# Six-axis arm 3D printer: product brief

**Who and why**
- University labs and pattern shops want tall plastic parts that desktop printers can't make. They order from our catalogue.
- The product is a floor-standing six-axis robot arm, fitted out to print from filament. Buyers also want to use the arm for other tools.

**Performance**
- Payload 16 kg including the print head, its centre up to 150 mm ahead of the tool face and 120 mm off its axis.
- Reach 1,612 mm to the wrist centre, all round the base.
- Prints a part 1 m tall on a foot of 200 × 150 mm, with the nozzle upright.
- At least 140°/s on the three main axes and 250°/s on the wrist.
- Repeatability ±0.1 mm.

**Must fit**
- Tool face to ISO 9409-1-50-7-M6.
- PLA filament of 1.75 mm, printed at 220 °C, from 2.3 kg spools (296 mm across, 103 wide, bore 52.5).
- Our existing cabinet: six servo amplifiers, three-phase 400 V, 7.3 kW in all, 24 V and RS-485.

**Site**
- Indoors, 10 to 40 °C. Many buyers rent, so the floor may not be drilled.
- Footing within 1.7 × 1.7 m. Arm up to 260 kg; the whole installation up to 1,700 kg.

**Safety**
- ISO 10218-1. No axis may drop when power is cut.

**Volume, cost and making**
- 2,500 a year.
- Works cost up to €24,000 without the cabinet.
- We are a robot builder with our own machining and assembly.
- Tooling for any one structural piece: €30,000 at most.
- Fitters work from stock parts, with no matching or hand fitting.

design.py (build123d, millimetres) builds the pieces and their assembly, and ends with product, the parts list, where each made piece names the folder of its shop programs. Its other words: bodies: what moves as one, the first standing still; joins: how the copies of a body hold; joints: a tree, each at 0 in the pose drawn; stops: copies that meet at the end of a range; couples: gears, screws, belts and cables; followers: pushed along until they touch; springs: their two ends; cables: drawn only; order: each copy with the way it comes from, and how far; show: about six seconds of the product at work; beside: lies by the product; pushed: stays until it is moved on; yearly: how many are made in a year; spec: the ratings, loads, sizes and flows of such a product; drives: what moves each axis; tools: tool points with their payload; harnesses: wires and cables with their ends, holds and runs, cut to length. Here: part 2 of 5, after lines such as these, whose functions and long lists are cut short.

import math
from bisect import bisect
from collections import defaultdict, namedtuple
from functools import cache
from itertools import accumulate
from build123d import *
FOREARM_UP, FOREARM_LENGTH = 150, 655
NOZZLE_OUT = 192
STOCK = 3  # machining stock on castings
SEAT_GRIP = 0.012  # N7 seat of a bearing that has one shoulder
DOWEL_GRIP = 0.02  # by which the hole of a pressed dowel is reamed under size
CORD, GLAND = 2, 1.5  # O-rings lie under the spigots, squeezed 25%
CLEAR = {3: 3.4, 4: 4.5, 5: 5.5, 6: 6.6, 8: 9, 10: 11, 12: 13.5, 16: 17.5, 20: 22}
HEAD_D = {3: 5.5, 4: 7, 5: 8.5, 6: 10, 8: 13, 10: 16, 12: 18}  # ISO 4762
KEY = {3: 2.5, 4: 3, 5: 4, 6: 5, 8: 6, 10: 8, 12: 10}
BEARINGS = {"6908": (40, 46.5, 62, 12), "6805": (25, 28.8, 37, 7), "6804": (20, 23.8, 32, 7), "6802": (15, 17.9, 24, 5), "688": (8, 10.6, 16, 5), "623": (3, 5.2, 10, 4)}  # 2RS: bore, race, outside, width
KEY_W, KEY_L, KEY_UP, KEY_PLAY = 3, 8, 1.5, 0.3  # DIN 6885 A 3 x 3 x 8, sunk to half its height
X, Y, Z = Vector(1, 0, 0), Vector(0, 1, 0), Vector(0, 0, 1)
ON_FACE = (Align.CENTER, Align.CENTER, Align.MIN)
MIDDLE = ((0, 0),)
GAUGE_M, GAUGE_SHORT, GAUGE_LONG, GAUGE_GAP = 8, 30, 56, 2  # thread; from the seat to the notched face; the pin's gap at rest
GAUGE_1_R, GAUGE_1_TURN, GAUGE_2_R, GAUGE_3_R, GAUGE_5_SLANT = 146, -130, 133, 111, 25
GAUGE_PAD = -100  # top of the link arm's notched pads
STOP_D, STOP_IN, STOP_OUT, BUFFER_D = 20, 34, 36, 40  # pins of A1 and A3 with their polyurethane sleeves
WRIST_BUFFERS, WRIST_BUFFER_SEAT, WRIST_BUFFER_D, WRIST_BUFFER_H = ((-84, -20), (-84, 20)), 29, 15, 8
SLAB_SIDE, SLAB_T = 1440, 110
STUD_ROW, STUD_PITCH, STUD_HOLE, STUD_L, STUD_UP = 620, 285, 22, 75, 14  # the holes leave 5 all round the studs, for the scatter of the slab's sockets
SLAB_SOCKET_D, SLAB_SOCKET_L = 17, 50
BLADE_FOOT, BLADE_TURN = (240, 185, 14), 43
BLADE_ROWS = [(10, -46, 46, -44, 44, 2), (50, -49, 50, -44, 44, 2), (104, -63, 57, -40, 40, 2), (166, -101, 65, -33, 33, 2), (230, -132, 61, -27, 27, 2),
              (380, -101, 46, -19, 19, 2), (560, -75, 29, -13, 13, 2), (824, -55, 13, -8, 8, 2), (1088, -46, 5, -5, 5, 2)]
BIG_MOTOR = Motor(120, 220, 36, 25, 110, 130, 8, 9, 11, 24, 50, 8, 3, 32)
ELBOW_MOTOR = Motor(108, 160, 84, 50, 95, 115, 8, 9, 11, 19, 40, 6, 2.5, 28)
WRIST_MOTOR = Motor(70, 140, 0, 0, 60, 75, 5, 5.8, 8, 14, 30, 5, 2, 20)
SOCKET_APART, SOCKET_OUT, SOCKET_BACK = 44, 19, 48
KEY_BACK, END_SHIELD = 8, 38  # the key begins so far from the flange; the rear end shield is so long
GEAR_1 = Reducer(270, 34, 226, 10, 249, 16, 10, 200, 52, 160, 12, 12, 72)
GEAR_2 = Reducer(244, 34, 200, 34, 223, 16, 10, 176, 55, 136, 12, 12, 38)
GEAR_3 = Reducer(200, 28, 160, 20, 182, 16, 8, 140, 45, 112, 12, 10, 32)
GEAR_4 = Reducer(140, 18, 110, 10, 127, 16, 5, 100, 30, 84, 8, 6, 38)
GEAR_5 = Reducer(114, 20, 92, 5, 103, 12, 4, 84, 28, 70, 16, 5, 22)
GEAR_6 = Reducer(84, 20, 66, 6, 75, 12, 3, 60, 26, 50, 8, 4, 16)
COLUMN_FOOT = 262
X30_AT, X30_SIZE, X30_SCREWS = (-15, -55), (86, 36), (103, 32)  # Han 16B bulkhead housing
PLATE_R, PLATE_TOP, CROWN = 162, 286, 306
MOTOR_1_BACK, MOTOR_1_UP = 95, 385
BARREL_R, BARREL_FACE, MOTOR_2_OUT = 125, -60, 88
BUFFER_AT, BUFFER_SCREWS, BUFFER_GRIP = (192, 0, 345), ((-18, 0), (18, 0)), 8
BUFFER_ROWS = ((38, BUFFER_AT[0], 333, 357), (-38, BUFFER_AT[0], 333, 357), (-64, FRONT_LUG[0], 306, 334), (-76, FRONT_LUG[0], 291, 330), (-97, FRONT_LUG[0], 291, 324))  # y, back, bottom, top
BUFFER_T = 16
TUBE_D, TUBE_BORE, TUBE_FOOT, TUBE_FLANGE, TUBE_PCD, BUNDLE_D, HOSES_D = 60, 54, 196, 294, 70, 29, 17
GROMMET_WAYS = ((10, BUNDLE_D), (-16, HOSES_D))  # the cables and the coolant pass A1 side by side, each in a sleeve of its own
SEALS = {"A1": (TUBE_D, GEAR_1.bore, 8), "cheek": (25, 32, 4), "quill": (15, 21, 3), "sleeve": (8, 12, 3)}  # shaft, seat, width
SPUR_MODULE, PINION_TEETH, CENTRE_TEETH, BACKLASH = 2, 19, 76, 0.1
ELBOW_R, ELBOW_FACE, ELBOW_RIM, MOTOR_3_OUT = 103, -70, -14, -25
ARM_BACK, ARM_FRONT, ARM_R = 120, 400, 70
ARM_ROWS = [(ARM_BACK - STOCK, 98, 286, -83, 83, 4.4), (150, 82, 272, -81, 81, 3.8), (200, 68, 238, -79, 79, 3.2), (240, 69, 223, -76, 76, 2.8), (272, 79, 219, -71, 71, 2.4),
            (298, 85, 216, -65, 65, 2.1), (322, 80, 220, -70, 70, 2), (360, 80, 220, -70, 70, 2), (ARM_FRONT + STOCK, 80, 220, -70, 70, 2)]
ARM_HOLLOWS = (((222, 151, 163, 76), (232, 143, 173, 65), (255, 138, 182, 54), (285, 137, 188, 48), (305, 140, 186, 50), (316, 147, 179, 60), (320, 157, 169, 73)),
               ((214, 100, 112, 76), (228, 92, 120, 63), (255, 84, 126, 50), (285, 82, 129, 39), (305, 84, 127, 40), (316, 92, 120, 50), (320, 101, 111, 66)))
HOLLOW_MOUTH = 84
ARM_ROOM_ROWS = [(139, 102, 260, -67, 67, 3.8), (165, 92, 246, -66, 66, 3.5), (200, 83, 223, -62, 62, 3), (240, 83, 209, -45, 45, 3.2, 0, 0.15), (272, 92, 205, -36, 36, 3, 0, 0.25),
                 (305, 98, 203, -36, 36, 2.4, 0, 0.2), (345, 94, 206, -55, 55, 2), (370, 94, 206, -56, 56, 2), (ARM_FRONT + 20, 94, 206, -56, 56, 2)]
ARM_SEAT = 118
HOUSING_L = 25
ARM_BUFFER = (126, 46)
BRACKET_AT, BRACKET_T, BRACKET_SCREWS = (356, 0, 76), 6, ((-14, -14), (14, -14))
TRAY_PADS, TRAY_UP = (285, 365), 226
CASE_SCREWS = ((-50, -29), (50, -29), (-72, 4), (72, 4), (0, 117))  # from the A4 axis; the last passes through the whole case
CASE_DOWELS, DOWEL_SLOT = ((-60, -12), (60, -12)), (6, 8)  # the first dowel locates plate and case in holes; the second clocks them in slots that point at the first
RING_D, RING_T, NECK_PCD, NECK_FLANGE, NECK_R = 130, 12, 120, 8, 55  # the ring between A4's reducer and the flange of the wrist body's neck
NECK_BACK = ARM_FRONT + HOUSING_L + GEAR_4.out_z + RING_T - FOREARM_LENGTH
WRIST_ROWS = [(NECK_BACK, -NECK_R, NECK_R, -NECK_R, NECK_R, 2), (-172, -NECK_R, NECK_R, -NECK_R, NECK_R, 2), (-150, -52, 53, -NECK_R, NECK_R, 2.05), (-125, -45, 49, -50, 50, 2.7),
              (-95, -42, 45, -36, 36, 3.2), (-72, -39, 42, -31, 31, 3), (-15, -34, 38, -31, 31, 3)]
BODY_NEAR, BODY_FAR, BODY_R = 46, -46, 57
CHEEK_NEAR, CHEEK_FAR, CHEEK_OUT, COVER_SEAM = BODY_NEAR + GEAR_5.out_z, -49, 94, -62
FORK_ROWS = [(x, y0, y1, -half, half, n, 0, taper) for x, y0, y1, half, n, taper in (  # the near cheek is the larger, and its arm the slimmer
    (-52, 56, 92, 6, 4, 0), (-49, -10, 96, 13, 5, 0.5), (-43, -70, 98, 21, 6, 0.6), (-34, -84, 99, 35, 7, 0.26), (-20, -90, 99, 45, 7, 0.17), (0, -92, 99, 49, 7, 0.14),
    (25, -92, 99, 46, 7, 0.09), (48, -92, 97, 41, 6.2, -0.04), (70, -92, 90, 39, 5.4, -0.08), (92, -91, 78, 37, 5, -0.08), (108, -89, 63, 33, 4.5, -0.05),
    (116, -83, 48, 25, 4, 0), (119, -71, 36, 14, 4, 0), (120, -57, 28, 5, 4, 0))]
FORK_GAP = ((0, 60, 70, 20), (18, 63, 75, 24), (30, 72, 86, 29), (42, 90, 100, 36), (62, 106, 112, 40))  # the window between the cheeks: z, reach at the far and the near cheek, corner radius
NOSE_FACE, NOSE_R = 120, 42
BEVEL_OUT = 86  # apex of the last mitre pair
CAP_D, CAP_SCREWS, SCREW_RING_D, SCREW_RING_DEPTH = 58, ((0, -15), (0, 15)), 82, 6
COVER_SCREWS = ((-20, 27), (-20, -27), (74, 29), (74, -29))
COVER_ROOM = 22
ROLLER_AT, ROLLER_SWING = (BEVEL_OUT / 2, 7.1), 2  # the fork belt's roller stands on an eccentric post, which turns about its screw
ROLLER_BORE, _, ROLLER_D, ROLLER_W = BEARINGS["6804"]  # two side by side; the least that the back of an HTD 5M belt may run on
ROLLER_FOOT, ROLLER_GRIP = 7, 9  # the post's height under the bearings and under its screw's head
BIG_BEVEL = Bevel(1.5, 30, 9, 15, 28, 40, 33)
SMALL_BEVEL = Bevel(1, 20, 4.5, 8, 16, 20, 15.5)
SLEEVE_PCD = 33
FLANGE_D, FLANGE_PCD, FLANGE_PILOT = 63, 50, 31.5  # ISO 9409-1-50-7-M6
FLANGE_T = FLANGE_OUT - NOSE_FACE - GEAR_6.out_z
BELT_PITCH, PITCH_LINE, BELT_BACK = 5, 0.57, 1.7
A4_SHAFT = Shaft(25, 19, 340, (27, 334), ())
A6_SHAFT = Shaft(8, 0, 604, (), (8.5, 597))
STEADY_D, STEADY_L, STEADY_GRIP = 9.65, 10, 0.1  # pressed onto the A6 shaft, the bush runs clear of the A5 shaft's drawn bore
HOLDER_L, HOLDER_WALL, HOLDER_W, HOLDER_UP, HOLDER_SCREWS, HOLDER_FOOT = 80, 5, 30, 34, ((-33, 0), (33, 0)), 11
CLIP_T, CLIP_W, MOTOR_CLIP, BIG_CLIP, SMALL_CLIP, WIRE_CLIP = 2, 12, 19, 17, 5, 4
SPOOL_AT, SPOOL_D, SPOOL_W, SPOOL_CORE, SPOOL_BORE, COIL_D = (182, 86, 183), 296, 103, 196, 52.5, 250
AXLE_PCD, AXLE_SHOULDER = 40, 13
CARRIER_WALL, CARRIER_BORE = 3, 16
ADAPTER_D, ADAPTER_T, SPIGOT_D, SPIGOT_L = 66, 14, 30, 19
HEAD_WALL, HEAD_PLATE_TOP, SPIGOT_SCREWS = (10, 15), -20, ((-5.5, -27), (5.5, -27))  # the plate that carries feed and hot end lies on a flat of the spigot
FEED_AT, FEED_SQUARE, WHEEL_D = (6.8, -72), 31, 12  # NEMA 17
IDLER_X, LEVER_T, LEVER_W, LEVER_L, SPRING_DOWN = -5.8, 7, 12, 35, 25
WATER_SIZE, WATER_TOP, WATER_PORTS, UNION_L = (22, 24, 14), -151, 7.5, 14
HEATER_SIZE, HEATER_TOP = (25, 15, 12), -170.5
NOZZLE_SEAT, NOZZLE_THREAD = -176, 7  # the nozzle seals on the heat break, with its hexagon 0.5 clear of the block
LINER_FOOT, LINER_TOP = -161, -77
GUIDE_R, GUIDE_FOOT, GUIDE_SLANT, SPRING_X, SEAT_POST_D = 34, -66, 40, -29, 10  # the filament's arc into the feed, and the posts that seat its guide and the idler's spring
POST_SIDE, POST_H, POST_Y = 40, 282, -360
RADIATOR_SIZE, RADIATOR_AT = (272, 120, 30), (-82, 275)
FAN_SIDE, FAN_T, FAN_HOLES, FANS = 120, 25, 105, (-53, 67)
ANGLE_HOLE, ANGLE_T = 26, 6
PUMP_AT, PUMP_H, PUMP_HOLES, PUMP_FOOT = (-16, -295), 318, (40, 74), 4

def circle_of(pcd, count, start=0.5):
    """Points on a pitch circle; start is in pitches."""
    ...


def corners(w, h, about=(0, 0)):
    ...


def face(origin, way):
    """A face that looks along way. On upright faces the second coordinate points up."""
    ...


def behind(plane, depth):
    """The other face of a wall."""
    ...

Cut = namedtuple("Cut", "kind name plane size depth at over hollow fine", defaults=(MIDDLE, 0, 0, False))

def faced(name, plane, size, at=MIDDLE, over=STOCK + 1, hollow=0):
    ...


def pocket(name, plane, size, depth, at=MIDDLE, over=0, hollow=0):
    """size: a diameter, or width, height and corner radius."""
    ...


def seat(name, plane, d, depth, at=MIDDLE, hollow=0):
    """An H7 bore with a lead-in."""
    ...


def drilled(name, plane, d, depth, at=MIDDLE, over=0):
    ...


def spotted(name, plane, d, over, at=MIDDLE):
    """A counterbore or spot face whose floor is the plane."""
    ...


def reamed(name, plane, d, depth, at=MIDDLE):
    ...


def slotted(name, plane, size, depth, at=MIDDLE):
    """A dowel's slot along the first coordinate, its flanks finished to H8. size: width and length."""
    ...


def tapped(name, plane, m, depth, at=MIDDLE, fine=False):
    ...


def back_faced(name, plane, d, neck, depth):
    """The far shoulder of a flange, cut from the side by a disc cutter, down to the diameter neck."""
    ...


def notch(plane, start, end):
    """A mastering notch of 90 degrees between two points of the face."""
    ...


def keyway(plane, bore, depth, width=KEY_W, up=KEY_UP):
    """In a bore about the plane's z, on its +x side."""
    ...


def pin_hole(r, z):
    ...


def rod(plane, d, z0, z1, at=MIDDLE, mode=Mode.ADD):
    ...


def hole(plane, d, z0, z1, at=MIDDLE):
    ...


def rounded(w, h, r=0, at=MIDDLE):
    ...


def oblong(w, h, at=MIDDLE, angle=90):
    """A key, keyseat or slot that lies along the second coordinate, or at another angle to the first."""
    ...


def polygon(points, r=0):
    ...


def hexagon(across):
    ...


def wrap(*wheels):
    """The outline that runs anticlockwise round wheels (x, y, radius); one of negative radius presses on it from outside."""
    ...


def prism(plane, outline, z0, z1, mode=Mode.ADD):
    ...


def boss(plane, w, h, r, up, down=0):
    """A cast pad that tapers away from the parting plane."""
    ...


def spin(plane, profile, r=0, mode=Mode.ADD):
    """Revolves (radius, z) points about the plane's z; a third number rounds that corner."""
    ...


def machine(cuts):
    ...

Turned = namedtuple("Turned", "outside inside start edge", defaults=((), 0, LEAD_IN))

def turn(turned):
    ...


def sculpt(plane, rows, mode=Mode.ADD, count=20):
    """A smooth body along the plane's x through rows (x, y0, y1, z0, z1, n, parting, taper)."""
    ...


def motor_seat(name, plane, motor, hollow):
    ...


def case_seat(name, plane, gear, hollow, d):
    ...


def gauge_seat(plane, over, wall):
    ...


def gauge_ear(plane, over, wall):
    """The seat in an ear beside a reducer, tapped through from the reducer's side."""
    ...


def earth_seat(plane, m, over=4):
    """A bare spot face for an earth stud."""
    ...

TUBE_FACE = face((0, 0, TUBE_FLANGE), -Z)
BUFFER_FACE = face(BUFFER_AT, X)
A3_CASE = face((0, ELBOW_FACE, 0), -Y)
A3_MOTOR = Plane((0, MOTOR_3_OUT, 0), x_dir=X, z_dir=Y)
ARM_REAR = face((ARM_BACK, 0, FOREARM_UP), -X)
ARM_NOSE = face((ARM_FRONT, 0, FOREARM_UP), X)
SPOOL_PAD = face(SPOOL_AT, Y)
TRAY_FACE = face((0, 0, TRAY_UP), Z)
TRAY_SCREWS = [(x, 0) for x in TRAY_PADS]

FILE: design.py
BRACKET_PAD = face(BRACKET_AT, -Z)
ARM_CLIP = Plane((342, 2 - ARM_R, FOREARM_UP), x_dir=-X, z_dir=-Y)
HOSE_CLIP = Plane((376, 2 - ARM_R, FOREARM_UP), x_dir=-X.rotate(Axis.Y, 20), z_dir=-Y)
GAUGE_3 = face((0, GAUGE_PAD + GAUGE_LONG, -GAUGE_3_R), Y)
ARM_EARTH = face((222, 0, 69), -Z)
ARM_CUTS = [
    *case_seat("A3", A3_CASE, GEAR_3, 146, 2 * ELBOW_R + 4)[1:], faced("A3 reducer face", A3_CASE, 2 * ELBOW_R + 4, hollow=146),
    faced("buffer lug", A3_CASE, 72, [ARM_BUFFER]), seat("stop pin", A3_CASE, STOP_D - DOWEL_GRIP, STOP_IN, [ARM_BUFFER]),
    faced("A3 motor face", A3_MOTOR, (ELBOW_MOTOR.side + 3, ELBOW_MOTOR.side + 3, 11)), *motor_seat("A3", A3_MOTOR, ELBOW_MOTOR, 50),
    faced("spool pad", SPOOL_PAD, 74), tapped("axle screws", SPOOL_PAD, 6, 12, circle_of(AXLE_PCD, 4)),
    faced("wrist face", ARM_NOSE, 2 * ARM_R + 10, hollow=100), seat("wrist spigot", ARM_NOSE, ARM_SEAT, 6, hollow=108),
    tapped("wrist screws", ARM_NOSE, GEAR_4.m, 14, circle_of(GEAR_4.pcd, GEAR_4.count)),
    faced("tray pads", TRAY_FACE, 44, TRAY_SCREWS, over=5), tapped("tray screws", TRAY_FACE, 6, 12, TRAY_SCREWS),
    faced("bracket pad", BRACKET_PAD, (66, 72, 11), over=5), tapped("bracket screws", BRACKET_PAD, 6, 12, BRACKET_SCREWS),
    *[pocket("rear face", face((ARM_BACK - 12, side * 85, 196), Y * side), (24, 216, 11), 86) for side in (1, -1)],
    *gauge_ear(GAUGE_3, 32, 29), *earth_seat(ARM_EARTH, 5),
    faced("clip seats", ARM_CLIP, (72, 44, 11), [(-13, 0)]), *[tapped("clip screw", plane, 4, 9) for plane in (ARM_CLIP, HOSE_CLIP)]]
ARM_PLUGS = tapped("grease plugs", A3_MOTOR.offset(2), 10, 24, circle_of(132, 4, 0), fine=True)  # they take the fixture's screws too
ARM_JIG = [tapped("belt case screws", ARM_REAR, 6, 14, CASE_SCREWS), reamed("dowels", ARM_REAR, 6 - DOWEL_GRIP, 10, CASE_DOWELS)]


@cache
def arm_skin():
    elbow_face = ELBOW_FACE - STOCK
    with BuildPart() as skin:
        sculpt(Plane.XZ, ARM_ROWS, count=26)
        for rows in ARM_HOLLOWS:
            for side in (1, -1):
                sculpt(Plane.XZ.offset(side * HOLLOW_MOUTH), [(x, z0, z1, floor - HOLLOW_MOUTH, HOLLOW_MOUTH - floor, 2.6) for x, z0, z1, floor in rows], Mode.SUBTRACT, 12)
        spin(face((0, 0, 0), Y), [(0, elbow_face), (ELBOW_R - 2, elbow_face), (ELBOW_R, ELBOW_RIM, 7), (86, ELBOW_RIM, 4), (78, MOTOR_3_OUT + 2), (0, MOTOR_3_OUT + 2)])
        web = [(62, 66), (30, 96), (135, 104), (215, 100), (150, 52), (97, -24), (84, 30)]
        loft([Plane.XZ.offset(-y) * polygon([(x - s * (x > 90), z + s * (z < 60)) for x, z in web], 5) for y, s in ((ELBOW_RIM - 6, 0), (ELBOW_FACE + 3, 3))])
        boss(face((ARM_BUFFER[0] - 4, ELBOW_RIM - 10, ARM_BUFFER[1]), -Y), 56, 50, 20, ELBOW_RIM - 10 - elbow_face)
        spin(GAUGE_3, [(0, -29), (9, -29), (10.5, 21), (0, 21)])
        boss(face((0, ELBOW_RIM - 10, -ELBOW_R), -Y), 19, 16, 3, ELBOW_RIM - 10 - ELBOW_FACE)
        spin(SPOOL_PAD, [(0, -22), (36, -22), (31, STOCK), (0, STOCK)])
        for x in TRAY_PADS:
            boss(face((x, 0, TRAY_UP - 6), Y), 26, 18, 3, 13, 13)
        boss(face((BRACKET_AT[0], 0, BRACKET_AT[2] + 6), Y), 48, 18, 3, 24, 24)
    return skin.part


@cache
def arm_rooms():
    with BuildPart() as rooms:
        sculpt(Plane.XZ, ARM_ROOM_ROWS)
        rod(ARM_REAR, 60, -30, 20)
        spin(face((0, 0, 0), Y), [(0, ELBOW_FACE - 20), (76, ELBOW_FACE - 20), (76, MOTOR_3_OUT - 22, 3), (28, MOTOR_3_OUT - 22), (28, 0), (0, 0)])
    return rooms.part


def make_arm_housing():
    with BuildPart() as arm:
        add(arm_skin())
        add(arm_rooms(), mode=Mode.SUBTRACT)
        machine([*ARM_CUTS, ARM_PLUGS, *ARM_JIG])
    return arm.part


NECK_FACE = face((NECK_BACK, 0, 0), -X)
A5_CASE = face((0, BODY_NEAR, 0), Y)
BODY_END = face((0, BODY_FAR, 0), -Y)
QUILL_D, QUILL_SINK, QUILL_PILOT = 66, 4.5, 3  # the quill's flange enters the wrist body, where an O-ring seals it and presses it into the A4 output's recess
QUILL = Turned(((36, 134 - RING_T), (53.98, 20 + GLAND), (QUILL_D - 0.02, QUILL_SINK + RING_T + QUILL_PILOT)), ((24 - SEAT_GRIP, 5), (21, 158)), BIG_BEVEL.back)
NECK_SCREWS, NECK_DOWEL = circle_of(NECK_PCD, 16), circle_of(82, 8)[:1]
BODY_PLUGS = [face((0, -24, side * 39.5), Z * side) for side in (1, -1)]  # the mitre gears run in a bath of fluid grease
BODY_STOPS = [face((0, 0, side * WRIST_BUFFER_SEAT), Z * side) for side in (1, -1)]
NECK_CLIP = Plane((-118, -49, 6), x_dir=-X.rotate(Axis.Y, -25), z_dir=-Y)
BODY_CUTS = [
    faced("A4 output face", NECK_FACE, RING_D + 10, hollow=44), seat("quill flange", NECK_FACE, QUILL_D, QUILL_SINK + GLAND, hollow=46),
    seat("quill", NECK_FACE.offset(-QUILL_SINK - GLAND), 54, 22, hollow=46),
    drilled("neck screws", NECK_FACE, CLEAR[5], NECK_FLANGE + 3, NECK_SCREWS), reamed("dowel", NECK_FACE, 6, 8, NECK_DOWEL),
    back_faced("screw seats", NECK_FACE, RING_D, 2 * NECK_R + 1, NECK_FLANGE),
    *[cut for plane in BODY_PLUGS for cut in (spotted("plug seat", plane, 16, 3), tapped("grease plug", plane, 10, 13, fine=True))],
    *[cut for plane in BODY_STOPS for cut in (spotted("buffer seats", plane, WRIST_BUFFER_D + 1, 8, WRIST_BUFFERS), tapped("buffers", plane, 4, 7.5, WRIST_BUFFERS))],
    notch(face((0, 0, -BODY_R), -Z), (0, -9), (0, -BODY_NEAR - 4)), faced("clip seat", NECK_CLIP, 44, [(8, 0)]), tapped("clip screw", NECK_CLIP, 4, 8),
    *case_seat("A5", A5_CASE, GEAR_5, 54, GEAR_5.d + 6),
    faced("far face", BODY_END, 90, hollow=24), seat("cheek bearing", BODY_END, 37 - SEAT_GRIP, 7, hollow=26), seat("cheek seal", BODY_END.offset(-7), SEALS["cheek"][1], 8, hollow=26)]


@cache
def body_skin():
    with BuildPart() as skin:
        sculpt(Plane.XY, WRIST_ROWS)
        boss(face((NECK_CLIP.origin.X - 8, NECK_CLIP.origin.Y + 5, 0), Z), 32, 14, 3, 14, 10)
        spin(behind(NECK_FACE, 0), [(0, -STOCK), (RING_D / 2, -STOCK), (RING_D / 2, NECK_FLANGE + 1), (NECK_R - 4, NECK_FLANGE + 4), (0, NECK_FLANGE + 4)])
        spin(face((0, 0, 0), Y), [(0, BODY_FAR - STOCK), (36, BODY_FAR - STOCK), (40, -42, 3), (42, -10, 14), (BODY_R, 12, 14), (BODY_R, BODY_NEAR + STOCK), (0, BODY_NEAR + STOCK)])
    return skin.part


@cache
def body_rooms():
    with BuildPart() as rooms:
        spin(Plane.YZ, [(0, NECK_BACK - 20), (25, NECK_BACK - 20), (25, -162), (37, -155, 5), (35, -128, 20), (25, -96, 20), (25, 0), (0, 0)])
        spin(face((0, 0, 0), Y), [(0, BODY_FAR - 20), (13.5, BODY_FAR - 20), (13.5, -32), (30, -32, 4), (30, 4), (42, 22, 6), (42, BODY_NEAR + 20), (0, BODY_NEAR + 20)])
    return rooms.part


def make_wrist_body():
    with BuildPart() as body:
        add(body_skin())
        add(body_rooms(), mode=Mode.SUBTRACT)
        machine(BODY_CUTS)
    return body.part


CHEEK_FACE = face((0, CHEEK_OUT, 0), Y)
COVER_FACE = face((0, COVER_SEAM, 0), -Y)
A6_CASE = face((NOSE_FACE, 0, 0), X)
SLEEVES = ((0, 0), (BEVEL_OUT, 0))
SLEEVE_SCREWS = [(x + u, v) for x, _ in SLEEVES for u, v in circle_of(SLEEVE_PCD, 4)]
ROLLER_SCREW = [(ROLLER_AT[0] + ROLLER_SWING, ROLLER_AT[1])]
GAUGE_5 = face((BODY_R, 36, 0), X.rotate(Axis.Z, GAUGE_5_SLANT)).offset(GAUGE_LONG)
FORK_PLUGS = [face((101, 0, side * 40), Z * side) for side in (1, -1)]  # for the last mitre pair's grease bath
GAUGE_6_PAD, GAUGE_6_PINS = face((115, -53, 0), X), ((0, -10), (0, 10))
FORK_CUTS = [
    faced("cheek face", CHEEK_FACE, (170, 120, 11), [(-15, 0)], over=6),
    pocket("screw ring", CHEEK_FACE, SCREW_RING_D, SCREW_RING_DEPTH), seat("cheek cap", CHEEK_FACE.offset(-SCREW_RING_DEPTH), CAP_D, 19),
    drilled("A5 output screws", CHEEK_FACE.offset(-SCREW_RING_DEPTH), CLEAR[GEAR_5.out_m], 19, circle_of(GEAR_5.out_pcd, GEAR_5.out_count)),
    faced("cover face", COVER_FACE, (200, 130, 11), [(33, 0)]),
    seat("A5 sleeve", COVER_FACE, 25, 18), seat("A6 sleeve", COVER_FACE, 25, 58, SLEEVES[1:]),
    tapped("sleeve screws", COVER_FACE, 3, 8, SLEEVE_SCREWS), tapped("cover screws", COVER_FACE, 4, 9, COVER_SCREWS), tapped("roller screw", COVER_FACE, 4, 8.5, ROLLER_SCREW),
    *case_seat("A6", A6_CASE, GEAR_6, 0, 2 * NOSE_R + 8), pocket("gear room", A6_CASE.offset(-GEAR_6.sink - GLAND), 30, 39.5),
    *[pocket("near cheek, inside", face((0, CHEEK_NEAR - 12, side * 55), Z * side), (130, 24, 11), 56, [(-5, 0)]) for side in (1, -1)],
    *[cut for plane in FORK_PLUGS for cut in (spotted("plug seat", plane, 16, 5), tapped("grease plug", plane, 10, 10, fine=True), drilled("grease way", plane, 6, 27))],
    faced("mastering jig's pad", GAUGE_6_PAD, (26, 56, 11), [(-4.5, 0)], over=6), reamed("mastering jig's pins", GAUGE_6_PAD, 5, 10, GAUGE_6_PINS)]
FORK_SLANTED = gauge_seat(GAUGE_5, 6, 53)


@cache
def fork_shape():
    with BuildPart() as shape:
        sculpt(Plane.XY, FORK_ROWS, count=30)
    return shape.part


@cache
def fork_skin():
    gaps = [(z, far, near, r, CHEEK_FAR - abs(z) / 38, CHEEK_NEAR - STOCK + abs(z) / 38) for z, far, near, r in [(-z, *rest) for z, *rest in FORK_GAP[:0:-1]] + list(FORK_GAP)]
    with BuildPart() as skin:
        add(fork_shape())
        split(bisect_by=COVER_FACE.offset(STOCK), keep=Keep.BOTTOM)
        spin(Plane.YZ, [(0, 90), (NOSE_R - 6, 90), (NOSE_R + 0.5, 100, 8), (NOSE_R + 0.5, NOSE_FACE + STOCK), (0, NOSE_FACE + STOCK)])
        loft([Plane.XY.offset(z) * polygon([(-120, y0), (far, y0), (near, y1), (-120, y1)], r) for z, far, near, r, y0, y1 in gaps], ruled=True, mode=Mode.SUBTRACT)
    return skin.part


@cache
def fork_rooms():
    with BuildPart() as rooms:
        rod(Plane.YZ, 25, NOSE_FACE - 44, NOSE_FACE + 20)
        rod(COVER_FACE, 20, COVER_SEAM, 20, SLEEVES[1:])
    return rooms.part


def make_fork():
    with BuildPart() as fork:
        add(fork_skin())
        add(fork_rooms(), mode=Mode.SUBTRACT)
        machine(FORK_CUTS + FORK_SLANTED)
    return fork.part


COVER_INNER = behind(COVER_FACE, 0)

COVER_CUTS = [faced("joint face", COVER_INNER, (200, 130, 11), [(33, 0)]),
              pocket("belt room", COVER_INNER, wrap((0, 0, 26), (BEVEL_OUT, 0, 22.5)), COVER_ROOM),
              pocket("roller room", COVER_INNER, ROLLER_D + 2 * ROLLER_SWING + 2, COVER_ROOM, [(u, -v) for u, v in ROLLER_SCREW]),
              drilled("screws", COVER_INNER, CLEAR[4], 30, COVER_SCREWS), spotted("screw seats", COVER_FACE.offset(18), 8, 12, COVER_SCREWS)]


@cache
def cover_skin():
    with BuildPart() as skin:
        add(fork_shape())
        split(bisect_by=COVER_FACE.offset(-STOCK))
    return skin.part


def make_belt_cover():
    with BuildPart() as cover:
        add(cover_skin())
        machine(COVER_CUTS)
    return cover.part


# ======== Bought units

@cache
def make_cap_screw(m, length):
    with BuildPart() as screw:
        turn(Turned(((m, length), (HEAD_D[m], m)), (), -length, 0.08 * m))
        prism(Plane.XY, hexagon(KEY[m]), 0.45 * m, m, Mode.SUBTRACT)
    return screw.part


@cache
def make_set_screw(m, length):
    with BuildPart() as screw:
        turn(Turned(((m, length),), (), -length, 0.1 * m))
        prism(Plane.XY, hexagon(m / 2), -0.45 * m, 0, Mode.SUBTRACT)
    return screw.part


@cache
def make_hex_bolt(m, length):
    with BuildPart() as bolt:
        turn(Turned(((m, length),), (), -length))
        prism(Plane.XY, hexagon(1.5 * m), 0, 0.625 * m)
    return bolt.part


@cache
def make_nut(m, height, dome=False, collar=0):
    with BuildPart() as nut:
        prism(Plane.XY, hexagon(8 if m == 5 else 1.5 * m + (m <= 8)), 0, height)
        if dome:
            spin(Plane.XY, [(0, height), (0.71 * m, height), (0.71 * m, 2 * m, 0.68 * m), (0, 2 * m)])
        if collar:
            rod(Plane.XY, 1.3 * m, height, height + collar)
        hole(Plane.XY, m, 0, 1.2 * m)
    return nut.part


@cache
def make_ring(bore, d, length, start=0):
    """Washers, pins, rods, bearing rings and springs."""
    with BuildPart() as ring:
        rod(Plane.XY, d, start, start + length)
        if bore:
            hole(Plane.XY, bore, start, start + length)
    return ring.part


def make_spring(wire, d, length):
    return make_ring(d - 2 * wire, d, length)


def make_inner_ring(number):
    bore, race, _, width = BEARINGS[number]
    return make_ring(bore, race, width)


def make_outer_ring(number):
    _, race, d, width = BEARINGS[number]
    return make_ring(race + 0.4, d, width)


def make_pinion_bearing_ring(inner):
    # The balls are drawn as a rib on the inner ring
    _, race, d, width = BEARINGS["6908"]
    with BuildPart() as ring:
        add(make_inner_ring("6908") if inner else make_outer_ring("6908"))
        if inner:
            add(make_ring(race - 1, (race + d) / 2, width / 2, width / 4))
        else:
            hole(Plane.XY, (race + d) / 2 + 0.04, width / 4 - 0.02, 3 * width / 4 + 0.02)
    return ring.part


@cache
def make_fitting(m, thread, d, height, bore=0, across=0, socket=0):
    """Whatever stands on a threaded stem: unions, sockets, plugs, buffers and standoffs."""
    with BuildPart() as fitting:
        turn(Turned(((m, thread), (d, height)), (), -thread, 0.05 * min(d, 2 * m)))
        if across:
            prism(Plane.XY, hexagon(across), 0, height if socket else 4)
        if bore:
            hole(Plane.XY, bore, -thread, height)
        if socket:
            hole(Plane.XY, m, height - socket, height)
    return fitting.part


@cache
def make_plug(m, length, d):
    with BuildPart() as plug:
        turn(Turned(((m, length), (d, 3)), (), -length))
        prism(Plane.XY, hexagon(m / 2), -length / 3, 3, Mode.SUBTRACT)
    return plug.part


def make_panel_nut(m):
    with BuildPart() as nut:
        prism(Plane.XY, hexagon(m + 3), 0, 5)
        hole(Plane.XY, m, 0, 5)
    return nut.part


def make_o_ring(inside):
    with BuildPart() as ring:
        Torus((inside + CORD) / 2, CORD / 2)
    return ring.part


def make_shaft_seal(shaft, seat_d, width):
    lip, rim, wall = shaft / 2 - width / 25, seat_d / 2 + width / 50, (seat_d - shaft) / 8
    with BuildPart() as seal:
        spin(Plane.XY, [(lip + 0.75 * wall, 0), (rim, 0), (rim, -width), (rim - wall, -width), (rim - wall, -width / 4), (lip + 1.5 * wall, -width / 4),
                        (lip + 1.5 * wall, -0.9 * width), (lip + wall / 2, -0.9 * width), (lip, -0.7 * width)])
    return seal.part


def make_key():
    with BuildPart() as key:
        prism(Plane.XY, oblong(KEY_W, KEY_L), KEY_UP - KEY_W, KEY_UP)
    return key.part


def make_shoulder_screw():
    with BuildPart() as screw:
        turn(Turned(((12, 18), (15.97, 25), (24, 11)), (), -18))
        prism(Plane.XY, hexagon(8), 30, 36, Mode.SUBTRACT)
    return screw.part


def make_gauge_cartridge(reach):
    # The pin is drawn at rest, as one with its cartridge
    tip = GAUGE_GAP - reach
    with BuildPart() as cartridge:
        add(make_fitting(GAUGE_M, 8, 10, 13, across=11))
        spin(Plane.XY, [(0, -8), (3, -8), (3, tip + 4), (1.5, tip + 4), (1.5, tip + 2), (0.2, tip), (0, tip)])
    return cartridge.part


Inside = namedtuple("Inside", "bore core stator brake bearings resolver")


def motor_inside(motor):
    """Diameters, and the stretches along the shaft that each part takes; of the two bearings, only where each begins."""
    bore, length = motor.pcd - HEAD_D[motor.m] - 12, motor.length
    return Inside(bore, round(0.55 * bore), (18, length - 70), (length - 64, length - 40), (2, length - 37), (length - 23, length - 7))


def motor_sockets(motor):
    """The mouths of the power and resolver sockets, and the way their plugs come out."""
    if motor.cap_d:
        return [(motor.side / 2 + SOCKET_OUT, s * SOCKET_APART / 2, motor.length - SOCKET_BACK) for s in (1, -1)], -Z
    return [(s * 16, 0, motor.length + 14) for s in (1, -1)], Z


@cache
def make_motor_case(motor):
    inside, notch = motor_inside(motor), HEAD_D[motor.m] / 2 + 2
    screws, mouths = circle_of(motor.pcd, 4), motor_sockets(motor)[0]
    reach = 2 * (screws[0][0] - notch + 25)
    with BuildPart() as case:
        prism(Plane.XY, rounded(motor.side, motor.side, motor.side / 10), 0, motor.length)
        chamfer(case.edges().group_by(Axis.Z)[-1], 3)
        for z in (motor.flange + 6, motor.length - END_SHIELD):  # seams of the end shields
            prism(Plane.XY, pierced(2 * motor.side, ((motor.side - 2, motor.side - 2, motor.side / 10), MIDDLE)), z - 1.5, z, Mode.SUBTRACT)
        prism(Plane.XY, rounded(50, 50, notch, corners(reach, reach)), motor.flange, motor.length, Mode.SUBTRACT)
        rod(Plane.XY, motor.spigot - 0.03, -3, 0)
        if motor.cap_d:
            top = motor.length + motor.cap_l
            spin(Plane.XY, [(0, motor.length), (motor.cap_d / 2, motor.length), (motor.cap_d / 2 - 1, top, 4), (motor.cap_d / 5, top), (motor.cap_d / 5, top - 2), (0, top - 2)])
        for x, y, z in mouths:
            if motor.cap_d:
                prism(face((0, y, motor.length - 20), X), rounded(28, 28, 5), motor.side / 2 - 1, x + 14)
                rod(Plane.XY, 24, z, motor.length - 20, [(x, y)])
            else:
                rod(Plane.XY, 20, motor.length - 1, z, [(x, y)])
        hole(Plane.XY, motor.hole, 0, motor.flange, screws)
        hole(Plane.XY, motor.shaft_d + 0.2, -3, motor.length - 5)
        hole(Plane.XY, inside.bore, 15, inside.brake[1])
        hole(Plane.XY, 52, *inside.resolver)
        for z in inside.bearings:
            hole(Plane.XY, 2 * motor.shaft_d + 4, z, z + 11)
    return case.part


def make_stator(motor):
    inside = motor_inside(motor)
    return make_ring(inside.core + 1, inside.bore, inside.stator[1] - inside.stator[0], inside.stator[0])


def make_brake(motor):
    inside = motor_inside(motor)
    return make_ring(motor.shaft_d + 6.4, inside.bore, inside.brake[1] - inside.brake[0], inside.brake[0])


def make_resolver(motor):
    z0, z1 = motor_inside(motor).resolver
    return make_ring(33, 52, z1 - z0)


def make_motor_bearing(motor):
    return make_ring(motor.shaft_d + 0.06, 2 * motor.shaft_d + 4, 11)


def motor_keyway(motor, plane, depth):
    return keyway(plane, motor.shaft_d, depth, motor.key_w, motor.key_up)


SHAFT_END = tapped("centre hole DIN 332 D", face((0, 0, -BIG_MOTOR.shaft_l), -Z), 8, 19)


@cache
def make_rotor(motor):
    inside = motor_inside(motor)
    with BuildPart() as rotor:
        rod(Plane.XY, motor.shaft_d, -motor.shaft_l, motor.length - 8)
        prism(face((motor.shaft_d / 2, 0, -KEY_BACK - motor.key_l / 2), X), oblong(motor.key_w, motor.key_l), -2, motor.key_up)  # the key comes fitted
        machine([SHAFT_END] * (motor is BIG_MOTOR))
        rod(Plane.XY, motor.shaft_d + 6, inside.bearings[0] + 11.05, inside.bearings[1] - 0.05)
        rod(Plane.XY, inside.core, inside.stator[0] + 6, inside.stator[1] - 6)
        rod(Plane.XY, 32, inside.resolver[0] + 1, inside.resolver[1] - 1)
    return rotor.part


@cache
def make_reducer_case(gear):
    with BuildPart() as case:
        turn(Turned(((gear.spigot - 0.03, gear.sink), (gear.d, gear.flange)), ((gear.out_d + 0.1, gear.sink + gear.flange),), -gear.sink))
        hole(Plane.XY, gear.out_d + 7.1, 3.95, gear.flange - 3.95)  # race of the output bearing
        hole(Plane.XY, CLEAR[gear.m], 0, gear.flange, circle_of(gear.pcd, gear.count))
        for at in circle_of(gear.d, 6, 0) * (gear is GEAR_2):
            prism(face((*at, gear.flange / 2), Vector(at).normalized()), hexagon(6), -3, 1, Mode.SUBTRACT)  # sockets of flush plugs
    return case.part


def output_taps(gear):
    top = Plane.XY.offset(gear.out_z)
    taps = [tapped("output", top, gear.out_m, 2 * gear.out_m + 2, circle_of(gear.out_pcd, gear.out_count))]
    return taps + [tapped("cap", top.offset(-2), 4, 9, CAP_SCREWS)] * (gear is GEAR_5)


@cache
def make_reducer_output(gear):
    with BuildPart() as output:
        turn(Turned(((gear.out_d - 0.03, gear.sink + gear.out_z),), (), -gear.sink))
        rod(Plane.XY, gear.out_d + 7, 4, gear.flange - 4)
        hole(Plane.XY, gear.bore, -gear.sink, gear.out_z if gear in (GEAR_1, GEAR_4) else 13)
        hole(Plane.XY, gear.bore + 6, 1.95, 8.05)  # race of the input bearing
        machine(output_taps(gear))
        recess = {GEAR_4: (QUILL_D, QUILL_PILOT), GEAR_5: (CAP_D, 2), GEAR_6: (FLANGE_PILOT, 2.5)}.get(gear)
        if recess:
            hole(Plane.XY, recess[0], gear.out_z - recess[1], gear.out_z)
    return output.part


def tooth_gaps(teeth):
    """The gaps of an involute spur gear, 20 degrees pressure angle, with a tooth on the x axis."""
    m, pitch = SPUR_MODULE, SPUR_MODULE * teeth / 2
    base, root = pitch * math.cos(math.radians(20)), pitch - 1.25 * m

    def flank(r, side, narrower=0):
        angle = math.acos(min(base / r, 1))
        half = (math.pi * m / 2 + BACKLASH) / (2 * pitch) + math.tan(angle) - angle - 0.0149 - narrower / r
        return r * math.cos(half), side * r * math.sin(half)

    foot, tip = max(base, pitch - 0.9 * m), pitch + 1.25 * m
    with BuildSketch(mode=Mode.PRIVATE) as gap:
        with BuildLine():
            for side in (1, -1):
                Spline(*[flank(foot + (tip - foot) * k / 4, side) for k in range(5)])
                ThreePointArc(flank(root, side, 0.36 * m), flank(root + 0.14 * m, side, 0.1 * m), flank(foot, side))
            Line(flank(root, 1, 0.36 * m), flank(root, -1, 0.36 * m))
            Line(flank(tip, 1), flank(tip, -1))
        make_face()
    with BuildSketch(mode=Mode.PRIVATE) as gaps:
        with PolarLocations(0, teeth, 180 / teeth):
            add(gap.sketch)
    return gaps.sketch


@cache
def make_reducer_input(gear):
    """Input gear or wave generator, with the end that its drive takes."""
    with BuildPart() as drive:
        rod(Plane.XY, gear.bore - 0.1, -gear.sink, 12)
        rod(Plane.XY, gear.bore + 5.9, 2, 8)
        if gear is GEAR_1:
            rod(Plane.XY, gear.bore - 0.1, -12, 0)
            rod(Plane.XY, SPUR_MODULE * (CENTRE_TEETH + 2), -24, -12)
            prism(Plane.XY, tooth_gaps(CENTRE_TEETH), -24, -12, Mode.SUBTRACT)
            hole(Plane.XY, TUBE_D + 3, -24, 12)
        elif gear in (GEAR_2, GEAR_3):
            motor, back = (BIG_MOTOR, BARREL_FACE - MOTOR_2_OUT) if gear is GEAR_2 else (ELBOW_MOTOR, ELBOW_FACE - MOTOR_3_OUT)
            rod(Plane.XY, gear.bore - 2, back + 8, 0)
            hole(Plane.XY, motor.shaft_d + 0.02, back + 8, back + motor.shaft_l + 1)
            machine([motor_keyway(motor, behind(Plane.XY, -back - 8), motor.key_l + 1)])
        elif gear is GEAR_4:
            rod(Plane.XY, gear.bore - 1, -26, 0)
            hole(Plane.XY, A4_SHAFT.d, -26, 12)
            hole(face((0, 0, -19), X), 4, 0, gear.bore / 2)
            machine([keyway(behind(Plane.XY, 26), A4_SHAFT.d, 14)])
        else:
            bevel, apex = (BIG_BEVEL, -BODY_NEAR) if gear is GEAR_5 else (SMALL_BEVEL, BEVEL_OUT - NOSE_FACE)
            rod(Plane.XY, bevel.bore + 3, apex + bevel.back, 0)
            rod(Plane.XY, bevel.bore, apex + bevel.fixing - 6, 0)
            if bevel is BIG_BEVEL:
                prism(face((bevel.bore / 2, 0, apex + bevel.fixing), X), oblong(KEY_W, KEY_L), -1, KEY_UP)  # the key comes fitted
            else:
                machine([pin_hole(bevel.bore / 2, apex + bevel.fixing)])
    return drive.part


@cache
def make_mitre_gear(gear):
    """Straight mitre gear, 20 degrees pressure angle; the apex of its cone is the origin."""
    m, cone = gear.module, gear.module * gear.teeth / math.sqrt(2)
    toe, base = 1 - gear.width / cone, cone * math.cos(math.radians(20))

    def on_back(height, scale=1):
        return scale * (cone + height) / math.sqrt(2), scale * (cone - height) / math.sqrt(2)

    def half_gap(height):
        angle = math.acos(min(base / (cone + height), 1))
        return (cone + height) * ((math.pi / 4 + 0.05) * m / cone + math.tan(angle) - angle - 0.0149)

    flank = [(h * m, half_gap(h * m)) for h in (-1.25, -0.5, 0.3, 1.1)]
    with BuildPart(mode=Mode.PRIVATE) as gap:
        ends = [[(on_back(h, s)[0], w * s, on_back(h, s)[1]) for h, w in flank + [(h, -w) for h, w in flank[::-1]]] for s in (toe - 0.03, 1.03)]
        loft([Face(Wire.make_polygon(end)) for end in ends], ruled=True)
    front, back, collar = on_back(-2 * m, toe), on_back(-2.5 * m), gear.bore / 2 + 1.25
    recess = [(12, front[1]), (12, 21), (8 - SEAT_GRIP / 2, 21), (8 - SEAT_GRIP / 2, 26), (gear.bore / 2, 26)] if gear is BIG_BEVEL else [(gear.bore / 2, front[1])]
    with BuildPart() as mitre:
        spin(Plane.XY, [(gear.bore / 2, gear.back), (collar, gear.back), (collar, gear.back - 0.5), (gear.hub / 2, gear.back - 0.5), (gear.hub / 2, back[1]),
                        back, on_back(m), on_back(m, toe), front, *recess])
        with PolarLocations(0, gear.teeth, 90 / gear.teeth):
            add(gap.part, mode=Mode.SUBTRACT)
        if gear is BIG_BEVEL:
            machine([keyway(Plane.XY.offset(gear.back), gear.bore, 13)])
            hole(face((0, 0, gear.fixing), X), 4, 0, gear.hub / 2)
        else:
            machine([pin_hole(gear.hub / 2, gear.fixing)])
    return mitre.part


def tip_radius(pulley):
    return round(pulley.teeth * BELT_PITCH / math.tau - PITCH_LINE, 2)


@cache
def make_belt(first, second, apart, width, roller=None):
    # Without its teeth
    wheels = [(0, 0, tip_radius(first)), (apart, 0, tip_radius(second))] + ([(*roller, -ROLLER_D / 2 - BELT_BACK)] if roller else [])
    with BuildPart() as belt:
        prism(Plane.XY, wrap(*[(x, y, r + BELT_BACK) for x, y, r in wheels]), 0, width)
        prism(Plane.XY, wrap(*wheels), 0, width, Mode.SUBTRACT)
    return belt.part


@cache
def make_holder(rings, length, screws):
    axis = Plane((0, 0, HOLDER_UP), x_dir=X, z_dir=-Y)
    with BuildPart() as holder:
        prism(Plane.XY, rounded(length, HOLDER_W, 5), 0, HOLDER_FOOT)
        for x, bore in rings:
            prism(Plane.XY, rounded(bore - 4, HOLDER_W - 4, 0, [(x, 0)]), 0, HOLDER_UP - 8)
            rod(axis, bore + 2 * HOLDER_WALL, -HOLDER_W / 2, HOLDER_W / 2, [(x, 0)])
            prism(axis, rounded(14, 6, 2, [(x, bore / 2 + HOLDER_WALL - 1)]), -10, 10)  # latch
        for x, bore in rings:
            hole(axis, bore, -HOLDER_W, HOLDER_W, [(x, 0)])
        hole(Plane.XY, CLEAR[6], 0, HOLDER_FOOT, screws)
    return holder.part


def clip_eye(bore):
    return bore / 2 + CLIP_T + 5, 0, bore / 2 + CLIP_T


@cache
def make_clip(bore):
    eye = face(clip_eye(bore), Y)
    with BuildPart() as clip:
        prism(Plane.XY, rounded(eye.origin.X + 5, CLIP_W, 0, [((eye.origin.X - 5) / 2, 0)]), 0, CLIP_T)
        rod(eye, bore + 2 * CLIP_T - 0.4, -CLIP_W / 2, CLIP_W / 2)
        hole(eye, bore, -CLIP_W, CLIP_W)
        hole(Plane.XY, CLEAR[4], 0, CLIP_T)
    return clip.part


def make_buffer_bar():
    with BuildPart() as bar:
        loft([Plane.XZ.offset(-y) * rounded(BUFFER_T, z1 - z0, 3, [(x + BUFFER_T / 2, (z0 + z1) / 2)]) for y, x, z0, z1 in BUFFER_ROWS], ruled=True)
        hole(BUFFER_FACE, CLEAR[6], 0, BUFFER_GRIP, BUFFER_SCREWS)
        hole(BUFFER_FACE, 11, BUFFER_GRIP, BUFFER_T, BUFFER_SCREWS)
    return bar.part


def make_grommet():
    with BuildPart() as grommet:
        turn(Turned(((TUBE_BORE + 0.6, 16), (TUBE_D - 1, 3)), (), -16))
        for x, d in GROMMET_WAYS:
            hole(Plane.XY, d, -16, 3, [(x, 0)])
    return grommet.part


def make_cable_bush():
    r = TUBE_BORE / 2
    with BuildPart() as bush:
        spin(Plane.XY, [(r - 1.5, 12), (r + 0.05, 12), (r + 0.05, 0), (r + 7, 0), (r + 7, -7, 1), (r - 1.5, -7, 6)])
    return bush.part


def make_motor_connector():
    with BuildPart() as connector:
        prism(Plane.XY, rounded(X30_SCREWS[0] + 10, X30_SCREWS[1] + 11, 4), 0, 4)
        prism(Plane.XY, rounded(X30_SIZE[0] + 7, X30_SIZE[1] + 7, 5), 4, 29)
        prism(Plane.XY, rounded(X30_SIZE[0], X30_SIZE[1], 3), 15, 29, Mode.SUBTRACT)
        prism(Plane.XY, rounded(X30_SIZE[0] - 2, X30_SIZE[1] - 2, 3), -12, 0)
        hole(Plane.XY, CLEAR[4], 0, 4, corners(*X30_SCREWS))
    return connector.part


STUDS = [p for k in (-1.5, -0.5, 0.5, 1.5) for s in (-1, 1) for p in ((k * STUD_PITCH, s * STUD_ROW), (s * STUD_ROW, k * STUD_PITCH))]


def make_slab():
    with BuildPart() as slab:
        Box(SLAB_SIDE, SLAB_SIDE, SLAB_T, align=ON_FACE)
        chamfer(slab.edges().filter_by(Axis.Z), 5)
        hole(Plane.XY, SLAB_SOCKET_D + 0.05, SLAB_T - SLAB_SOCKET_L, SLAB_T, STUDS)  # filled by the sockets, which are cast in
    return slab.part


@cache
def make_mat(w, h, t):
    with BuildPart() as mat:
        Box(w, h, t, align=ON_FACE)
    return mat.part


def make_blade():
    with BuildPart() as blade:
        prism(Plane.XY, rounded(*BLADE_FOOT[:2], 8, [(-22, 6)]), 0, BLADE_FOOT[2])
        sculpt(Plane((0, 0, 0), x_dir=Z, z_dir=Y.rotate(Axis.Z, BLADE_TURN)), BLADE_ROWS)
    return blade.part


def make_spool():
    r, core = SPOOL_D / 2, SPOOL_CORE / 2
    with BuildSketch(mode=Mode.PRIVATE) as ribs:
        with PolarLocations(core + 12, 60):
            Rectangle(26, 2)
        with PolarLocations((core + r) / 2 - 1, 12):
            Rectangle(r - core, 2.5)
    with BuildPart() as spool:
        spin(Plane.XY, [(SPOOL_BORE / 2, SPOOL_W), (core, SPOOL_W), (core, SPOOL_W - 4), (r - 3, SPOOL_W - 4), (r - 3, SPOOL_W), (r, SPOOL_W), (r, SPOOL_W - 6), (core, SPOOL_W - 6),
                        (core, 5), (r, 5), (r, 0), (core - 3, 0), (core - 3, SPOOL_W - 3), (SPOOL_BORE / 2 + 3, SPOOL_W - 3), (SPOOL_BORE / 2 + 3, 0), (SPOOL_BORE / 2, 0)])
        prism(Plane.XY, ribs.sketch, SPOOL_W - 4, SPOOL_W - 0.5)
    return spool.part


def make_stepper():
    with BuildPart() as stepper:
        Box(42.3, 42.3, 40, align=ON_FACE)
        chamfer(stepper.edges().filter_by(Axis.Z), 4)
        rod(Plane.XY, 22, -2, 0)
        prism(Plane.XY, rounded(16, 6, 0, [(0, -24)]), 28, 38)
        hole(Plane.XY, 5.1, -2, 36)
        hole(Plane.XY, 26, 7.95, 30.05)
        hole(Plane.XY, 3, 0, 4.5, corners(FEED_SQUARE, FEED_SQUARE))
    return stepper.part


def make_stepper_rotor():
    with BuildPart() as rotor:
        rod(Plane.XY, 5, -24, 35)
        rod(Plane.XY, 25, 8, 30)
        prism(Plane.XY, rounded(2, 6, 0, [(3, 0)]), -24, -5, Mode.SUBTRACT)
    return rotor.part


def make_nozzle():
    tip = NOZZLE_SEAT - NOZZLE_THREAD + NOZZLE_OUT
    with BuildPart() as nozzle:
        spin(Plane.XY, [(1, -NOZZLE_THREAD), (3, -NOZZLE_THREAD), (3, tip - 3), (1, tip), (0.5, tip), (0.5, tip - 2), (1, tip - 3)])
        prism(Plane.XY, hexagon(8), 0, 4)
        hole(Plane.XY, 2, 0, 4)
    return nozzle.part


FAN_SCREWS = [p for x in FANS for p in corners(FAN_HOLES, FAN_HOLES, (x, 0))]
RADIATOR_PORTS = (face((-RADIATOR_SIZE[0] / 2 - 14, 35, 15), -X), face((-124, -35, RADIATOR_SIZE[2] + 14), Z))
BLEED_AT = 70


def make_radiator():
    w, h, t = RADIATOR_SIZE
    with BuildPart() as radiator:
        prism(Plane.XY, rounded(w, h, 4), 0, t)
        prism(Plane.XY, rounded(228, 5, 0, [(sum(FANS) / 2, 9 * k - 40.5) for k in range(10)]), 0, t, Mode.SUBTRACT)
        hole(Plane.XY, 4, 0, 10, FAN_SCREWS)
        hole(Plane.XY, 4, t - 10, t, FAN_SCREWS)
        for port in RADIATOR_PORTS:
            rod(port, 16, -14, 0)  # G1/4 fitting
        top = Plane((BLEED_AT, h / 2, t / 2), x_dir=X, z_dir=Y)
        rod(top, 20, 0, 44)  # filling and bleed valve
        rod(top, 12, 44, 78)
        prism(top, rounded(34, 12, 3, [(-8, 0)]), 78, 86)
    return radiator.part


@cache
def make_fan_frame():
    with BuildPart() as frame:
        prism(Plane.XY, rounded(FAN_SIDE - 0.4, FAN_SIDE - 0.4, 7), 0, FAN_T)
        hole(Plane.XY, FAN_SIDE - 4, 0, FAN_T)
        rod(Plane.XY, 38, 0, 3)
        prism(Plane.XY, rounded(FAN_SIDE - 2, 5), 0, 3)
        prism(Plane.XY, rounded(5, FAN_SIDE - 2), 0, 3)
        rod(Plane.XY, 12, 3, 20)
        rod(Plane.XY, 24, 8, 16)
        hole(Plane.XY, CLEAR[4], 0, FAN_T, corners(FAN_HOLES, FAN_HOLES))
    return frame.part


@cache
def make_fan_rotor():
    with BuildPart(mode=Mode.PRIVATE) as vane:
        loft([Plane.YZ.offset(r) * polygon([(y - c, 6), (y - c + 1.5, 6), (y + c + 1.5, 22), (y + c, 22)]) for r, y, c in ((14, 0, 3), (34, 2, 7), (50, 13, 9))])
    with BuildPart() as rotor:
        rod(Plane.XY, 34, 4, FAN_T - 1)
        with PolarLocations(0, 11):
            add(vane.part)
        hole(Plane.XY, 12.1, 4, 20.5)
        hole(Plane.XY, 24.6, 7.9, 16.1)
    return rotor.part


PUMP_PORTS = (44, 80)  # out, up


def make_pump():
    with BuildPart() as pump:
        prism(Plane.XY, rounded(60, 60, 8), 0, 140)
        prism(Plane.XY, rounded(60, PUMP_HOLES[1] + 12, 5), 0, PUMP_FOOT)
        hole(Plane.XY, CLEAR[4], 0, PUMP_FOOT, corners(*PUMP_HOLES))
        rod(face((0, 0, PUMP_PORTS[1]), X), 16, -PUMP_PORTS[0], PUMP_PORTS[0])
    return pump.part


def make_reservoir_cap():
    with BuildPart() as cap:
        turn(Turned(((44, 6), (54, 12)), (), -6, 1))
    return cap.part


@cache
def make_angle_foot():
    with BuildPart() as foot:
        prism(Plane.YZ, polygon([(0, 0), (0, 44), (5, 44), (44, 5), (44, 0)]), -19, 19)
        for leg in (face((0, ANGLE_HOLE, 0), Z), face((0, 0, ANGLE_HOLE), Y)):
            hole(leg, CLEAR[6], 0, ANGLE_T)
            hole(leg, 11, ANGLE_T, 44)
    return foot.part


@cache
def make_slot_nut():
    with BuildPart() as nut:
        prism(Plane.XY, rounded(13, 20), -9.3, -4.3)
        prism(Plane.XY, rounded(7.8, 20), -4.3, -2)
        hole(Plane.XY, 6, -9.3, -2)
    return nut.part


@cache
def make_post_cap():
    with BuildPart() as cap:
        prism(Plane.XY, rounded(POST_SIDE, POST_SIDE, 3), 0, 4)
        rod(Plane.XY, 6.9, -8, 0)  # a peg with crush ribs, drawn plain
    return cap.part


def make_bed_wedge():
    with BuildPart() as wedge:
        prism(Plane.XZ, polygon([(0, 0), (80, 0), (80, 1), (0, 8)]), -50, 50)
    return wedge.part


# ======== Turned pieces

def top_of(turned):
    return Plane.XY.offset(turned.start + sum(length for _, length in turned.outside))


def cross_screw(bore, r, z, m):
    """A radial set screw hole, relieved from outside where the wall is thick."""
    start = min(r, bore / 2 + 2 * m)
    relief = [drilled("relief", face((r, 0, z), X), CLEAR[m], r - start)] if r - start > 1 else []
    return relief + [Cut("cross tap", "set screw", face((start if relief else r, 0, z), X), m, (start if relief else r) - bore / 2 + min(m / 2, bore / 4))]


def make_turned(turned, cuts=()):
    with BuildPart() as piece:
        turn(turned)
        machine(cuts)
    return piece.part


WRIST_HOUSING = Turned(((ARM_SEAT - 0.05, 5), (2 * ARM_R, HOUSING_L)), ((104, HOUSING_L - GEAR_4.sink + 4), (GEAR_4.spigot, GEAR_4.sink + 1)), -5)
WRIST_HOUSING_CUTS = [drilled("screws", top_of(WRIST_HOUSING), CLEAR[GEAR_4.m], HOUSING_L, circle_of(GEAR_4.pcd, GEAR_4.count))]
GAUGE_4_PAD, GAUGE_4_W, GAUGE_4_SCREWS = face((0, 2 - ARM_R, HOUSING_L / 2), -Y), 16, ((0, -5.5), (0, 5.5))
WRIST_HOUSING_SLOT = [faced("gauge holder's slot", GAUGE_4_PAD, (GAUGE_4_W + 0.04, HOUSING_L + 8, 3.1), over=2), tapped("gauge holder's screws", GAUGE_4_PAD, 4, 9.5, GAUGE_4_SCREWS)]
OUTPUT_RING = Turned(((RING_D, RING_T),), ((QUILL_D, RING_T),))
RING_SCREWS, RING_DOWEL = circle_of(GEAR_4.out_pcd, GEAR_4.out_count, 0), [(-v, -u) for u, v in NECK_DOWEL]
OUTPUT_RING_CUTS = [drilled("output screws", top_of(OUTPUT_RING), CLEAR[6], RING_T, RING_SCREWS), spotted("screw seats", top_of(OUTPUT_RING).offset(-6.5), 11, 6.5, RING_SCREWS),
                    tapped("neck screws", top_of(OUTPUT_RING), 5, RING_T + 2, NECK_SCREWS), reamed("dowel", top_of(OUTPUT_RING), 6 - DOWEL_GRIP, 7, RING_DOWEL),
                    notch(face((0, -RING_D / 2, 0), -Y), (0, -2), (0, RING_T + 2))]
CHEEK_CAP = Turned(((CAP_D - 0.03, CHEEK_OUT - CHEEK_NEAR + 2),), edge=1)
CHEEK_CAP_CUTS = [drilled("screws", top_of(CHEEK_CAP), CLEAR[4], CHEEK_OUT - CHEEK_NEAR + 2, CAP_SCREWS), spotted("screw seats", top_of(CHEEK_CAP).offset(-4.5), 8, 4.5, CAP_SCREWS)]
SLEEVE = Turned(((24.98, -COVER_SEAM - SMALL_BEVEL.back), (40, 3)), ((16 - SEAT_GRIP, 5), (SEALS["sleeve"][1], -COVER_SEAM - SMALL_BEVEL.back - 7), (16 - SEAT_GRIP, 5)), SMALL_BEVEL.back, 0.3)
SLEEVE_CUTS = [drilled("screws", top_of(SLEEVE), CLEAR[3], 3, circle_of(SLEEVE_PCD, 4))]
ROLLER_POST = Turned(((23, ROLLER_FOOT), (ROLLER_BORE + 0.01, 2 * ROLLER_W)), edge=0.3)
ROLLER_TOP = top_of(ROLLER_POST)
ROLLER_POST_CUTS = [drilled("screw", ROLLER_TOP, CLEAR[4], ROLLER_TOP.origin.Z, [(ROLLER_SWING, 0)]), drilled("for a pin wrench", ROLLER_TOP, 3, 5, [(-4, -5), (-4, 5)]),
                    spotted("screw seat", Plane.XY.offset(ROLLER_GRIP), 8, ROLLER_TOP.origin.Z - ROLLER_GRIP, [(ROLLER_SWING, 0)])]
TOOL_FLANGE = Turned(((FLANGE_PILOT - 0.02, 2), (FLANGE_D, FLANGE_T)), ((20, FLANGE_T - 4), (FLANGE_PILOT, 6)), -2)
FLANGE_HOLES = circle_of(FLANGE_PCD, 8, 0)
TOOL_FLANGE_CUTS = [drilled("output screws", top_of(TOOL_FLANGE), CLEAR[4], FLANGE_T, circle_of(GEAR_6.out_pcd, GEAR_6.out_count)),
                    spotted("screw seats", top_of(TOOL_FLANGE).offset(-4.5), 7.5, 4.5, circle_of(GEAR_6.out_pcd, GEAR_6.out_count)),
                    tapped("tool screws", top_of(TOOL_FLANGE), 6, FLANGE_T + 2, FLANGE_HOLES[1:]), reamed("locating hole", top_of(TOOL_FLANGE), 6, FLANGE_T, FLANGE_HOLES[:1]),
                    notch(face((-FLANGE_D / 2, 0, 0), -X), (0, -2), (0, FLANGE_T + 2))]
ADAPTER = Turned(((SPIGOT_D, SPIGOT_L), (ADAPTER_D, ADAPTER_T), (FLANGE_PILOT - 0.03, 4)), (), -ADAPTER_T - SPIGOT_L)
SPIGOT_FLAT = Plane((0, HEAD_WALL[0], 0), x_dir=-X, z_dir=Y)
ADAPTER_CUTS = [drilled("screws", face((0, 0, -ADAPTER_T), -Z), CLEAR[6], ADAPTER_T, FLANGE_HOLES[1::2]), spotted("screw seats", face((0, 0, -7), -Z), 11, 7, FLANGE_HOLES[1::2]),
                slotted("dowel", Plane.XY, DOWEL_SLOT, 7, FLANGE_HOLES[:1]),  # the spigot centres the head; the flange's dowel clocks it in a radial slot
                tapped("plate screws", SPIGOT_FLAT, 5, 12, SPIGOT_SCREWS),
                pocket("flat", face((0, HEAD_WALL[0] + 12, ADAPTER.start), -Z), (56, 24, 11), HEAD_PLATE_TOP - ADAPTER.start)]

GUIDE_POST, SPRING_POST = (Turned(((6, HEAD_WALL[1] - HEAD_WALL[0] - 0.5), (SEAT_POST_D, height)), (), HEAD_WALL[0] - HEAD_WALL[1] + 0.5, 0.3) for height in (15, 9))
GUIDE_POST_SIDE = face((SEAT_POST_D / 2, 0, HEAD_WALL[0]), X)
GUIDE_POST_CUTS = [Cut("way", "guide's seat", GUIDE_POST_SIDE, 4.1, 6), drilled("filament way", GUIDE_POST_SIDE, 2.5, SEAT_POST_D + 1)]
SPRING_POST_CUTS = [Cut("way", "spring's seat", face((SEAT_POST_D / 2, 0, 0.5 + LEVER_T / 2), X), 5.2, SEAT_POST_D / 2)]
CABLE_TUBE = Turned(((TUBE_D, TUBE_FLANGE - 3 - TUBE_FOOT), (78, 3), (TUBE_D - 0.05, CROWN - TUBE_FLANGE)), ((TUBE_BORE, CROWN - TUBE_FOOT),), TUBE_FOOT)
CABLE_TUBE_CUTS = [drilled("screws", behind(TUBE_FACE, 0), CLEAR[4], 3, circle_of(TUBE_PCD, 4))]
PINION_FOOT, PINION_W, PINION_SEAT, PINION_WEB = COLUMN_FOOT + 11 - MOTOR_1_UP, 14, -77, 10  # a bearing stands on PINION_SEAT; an end screw draws the web against the motor's shaft
PINION = Turned(((SPUR_MODULE * (PINION_TEETH + 2), PINION_W), (30, PINION_SEAT - 3 - PINION_FOOT - PINION_W), (45, 3), (40.01, 12), (38, -PINION_SEAT - 12 - KEY_BACK)),
                ((14, -PINION_FOOT - BIG_MOTOR.shaft_l - PINION_WEB), (CLEAR[8], PINION_WEB), (BIG_MOTOR.shaft_d + 0.02, BIG_MOTOR.shaft_l - KEY_BACK)), PINION_FOOT)  # ground: seat k6, bore G7
PINION_CUTS = [drilled("keyway's run-out", face((19, 0, -KEY_BACK - BIG_MOTOR.key_l), X), BIG_MOTOR.key_w + 1, 10), motor_keyway(BIG_MOTOR, top_of(PINION), BIG_MOTOR.key_l)]
COUPLING = Turned(((28, 32),), ((A6_SHAFT.d, 15), (WRIST_MOTOR.shaft_d + 0.03, 17)))  # pinned to the A6 shaft; bore F7, which slides on the motor's keyed shaft
COUPLING_PIN, COUPLING_GREASE = 7, 24
COUPLING_CUTS = [pin_hole(14, COUPLING_PIN), drilled("grease way to the key", face((14, 0, COUPLING_GREASE), X), 3, 9), motor_keyway(WRIST_MOTOR, top_of(COUPLING), 15)]
STEADY_BUSH = Turned(((STEADY_D, STEADY_L),), ((A6_SHAFT.d - STEADY_GRIP, STEADY_L),), edge=0.2)
AXLE = Turned(((56, 6), (24, AXLE_SHOULDER - 6), (CARRIER_BORE - 0.25, SPOOL_W + 22), (9.4, 3), (12, 22)))
AXLE_CUTS = [drilled("screws", face((0, 0, 0), -Z), CLEAR[6], 6, circle_of(AXLE_PCD, 4))]
SPOOL_WASHER = Turned(((66, 3), (18.5, 16.7)), ((16.2, 19.7),), edge=0.2)  # its sleeve guides the spring and stops on the nut's washer
FEED_WHEEL = Turned(((WHEEL_D, 13),), ((5, 13),), edge=0.3)
FEED_WHEEL_CUTS = cross_screw(5, WHEEL_D / 2, 9.5, 3)
HEAT_BREAK = Turned(((6, HEATER_TOP - NOZZLE_SEAT), (4.6, 5.5), (8, WATER_SIZE[2] - 2), (6.2, 2), (11, 11), (7.94, 10)), ((2, LINER_FOOT - NOZZLE_SEAT), (4.1, 31)), NOZZLE_SEAT, 0.3)


def make_wrist_housing():
    return make_turned(WRIST_HOUSING, WRIST_HOUSING_CUTS + WRIST_HOUSING_SLOT)


def make_output_ring():
    return make_turned(OUTPUT_RING, OUTPUT_RING_CUTS)


def make_cheek_cap():
    return make_turned(CHEEK_CAP, CHEEK_CAP_CUTS)


def make_quill():
    return make_turned(QUILL)
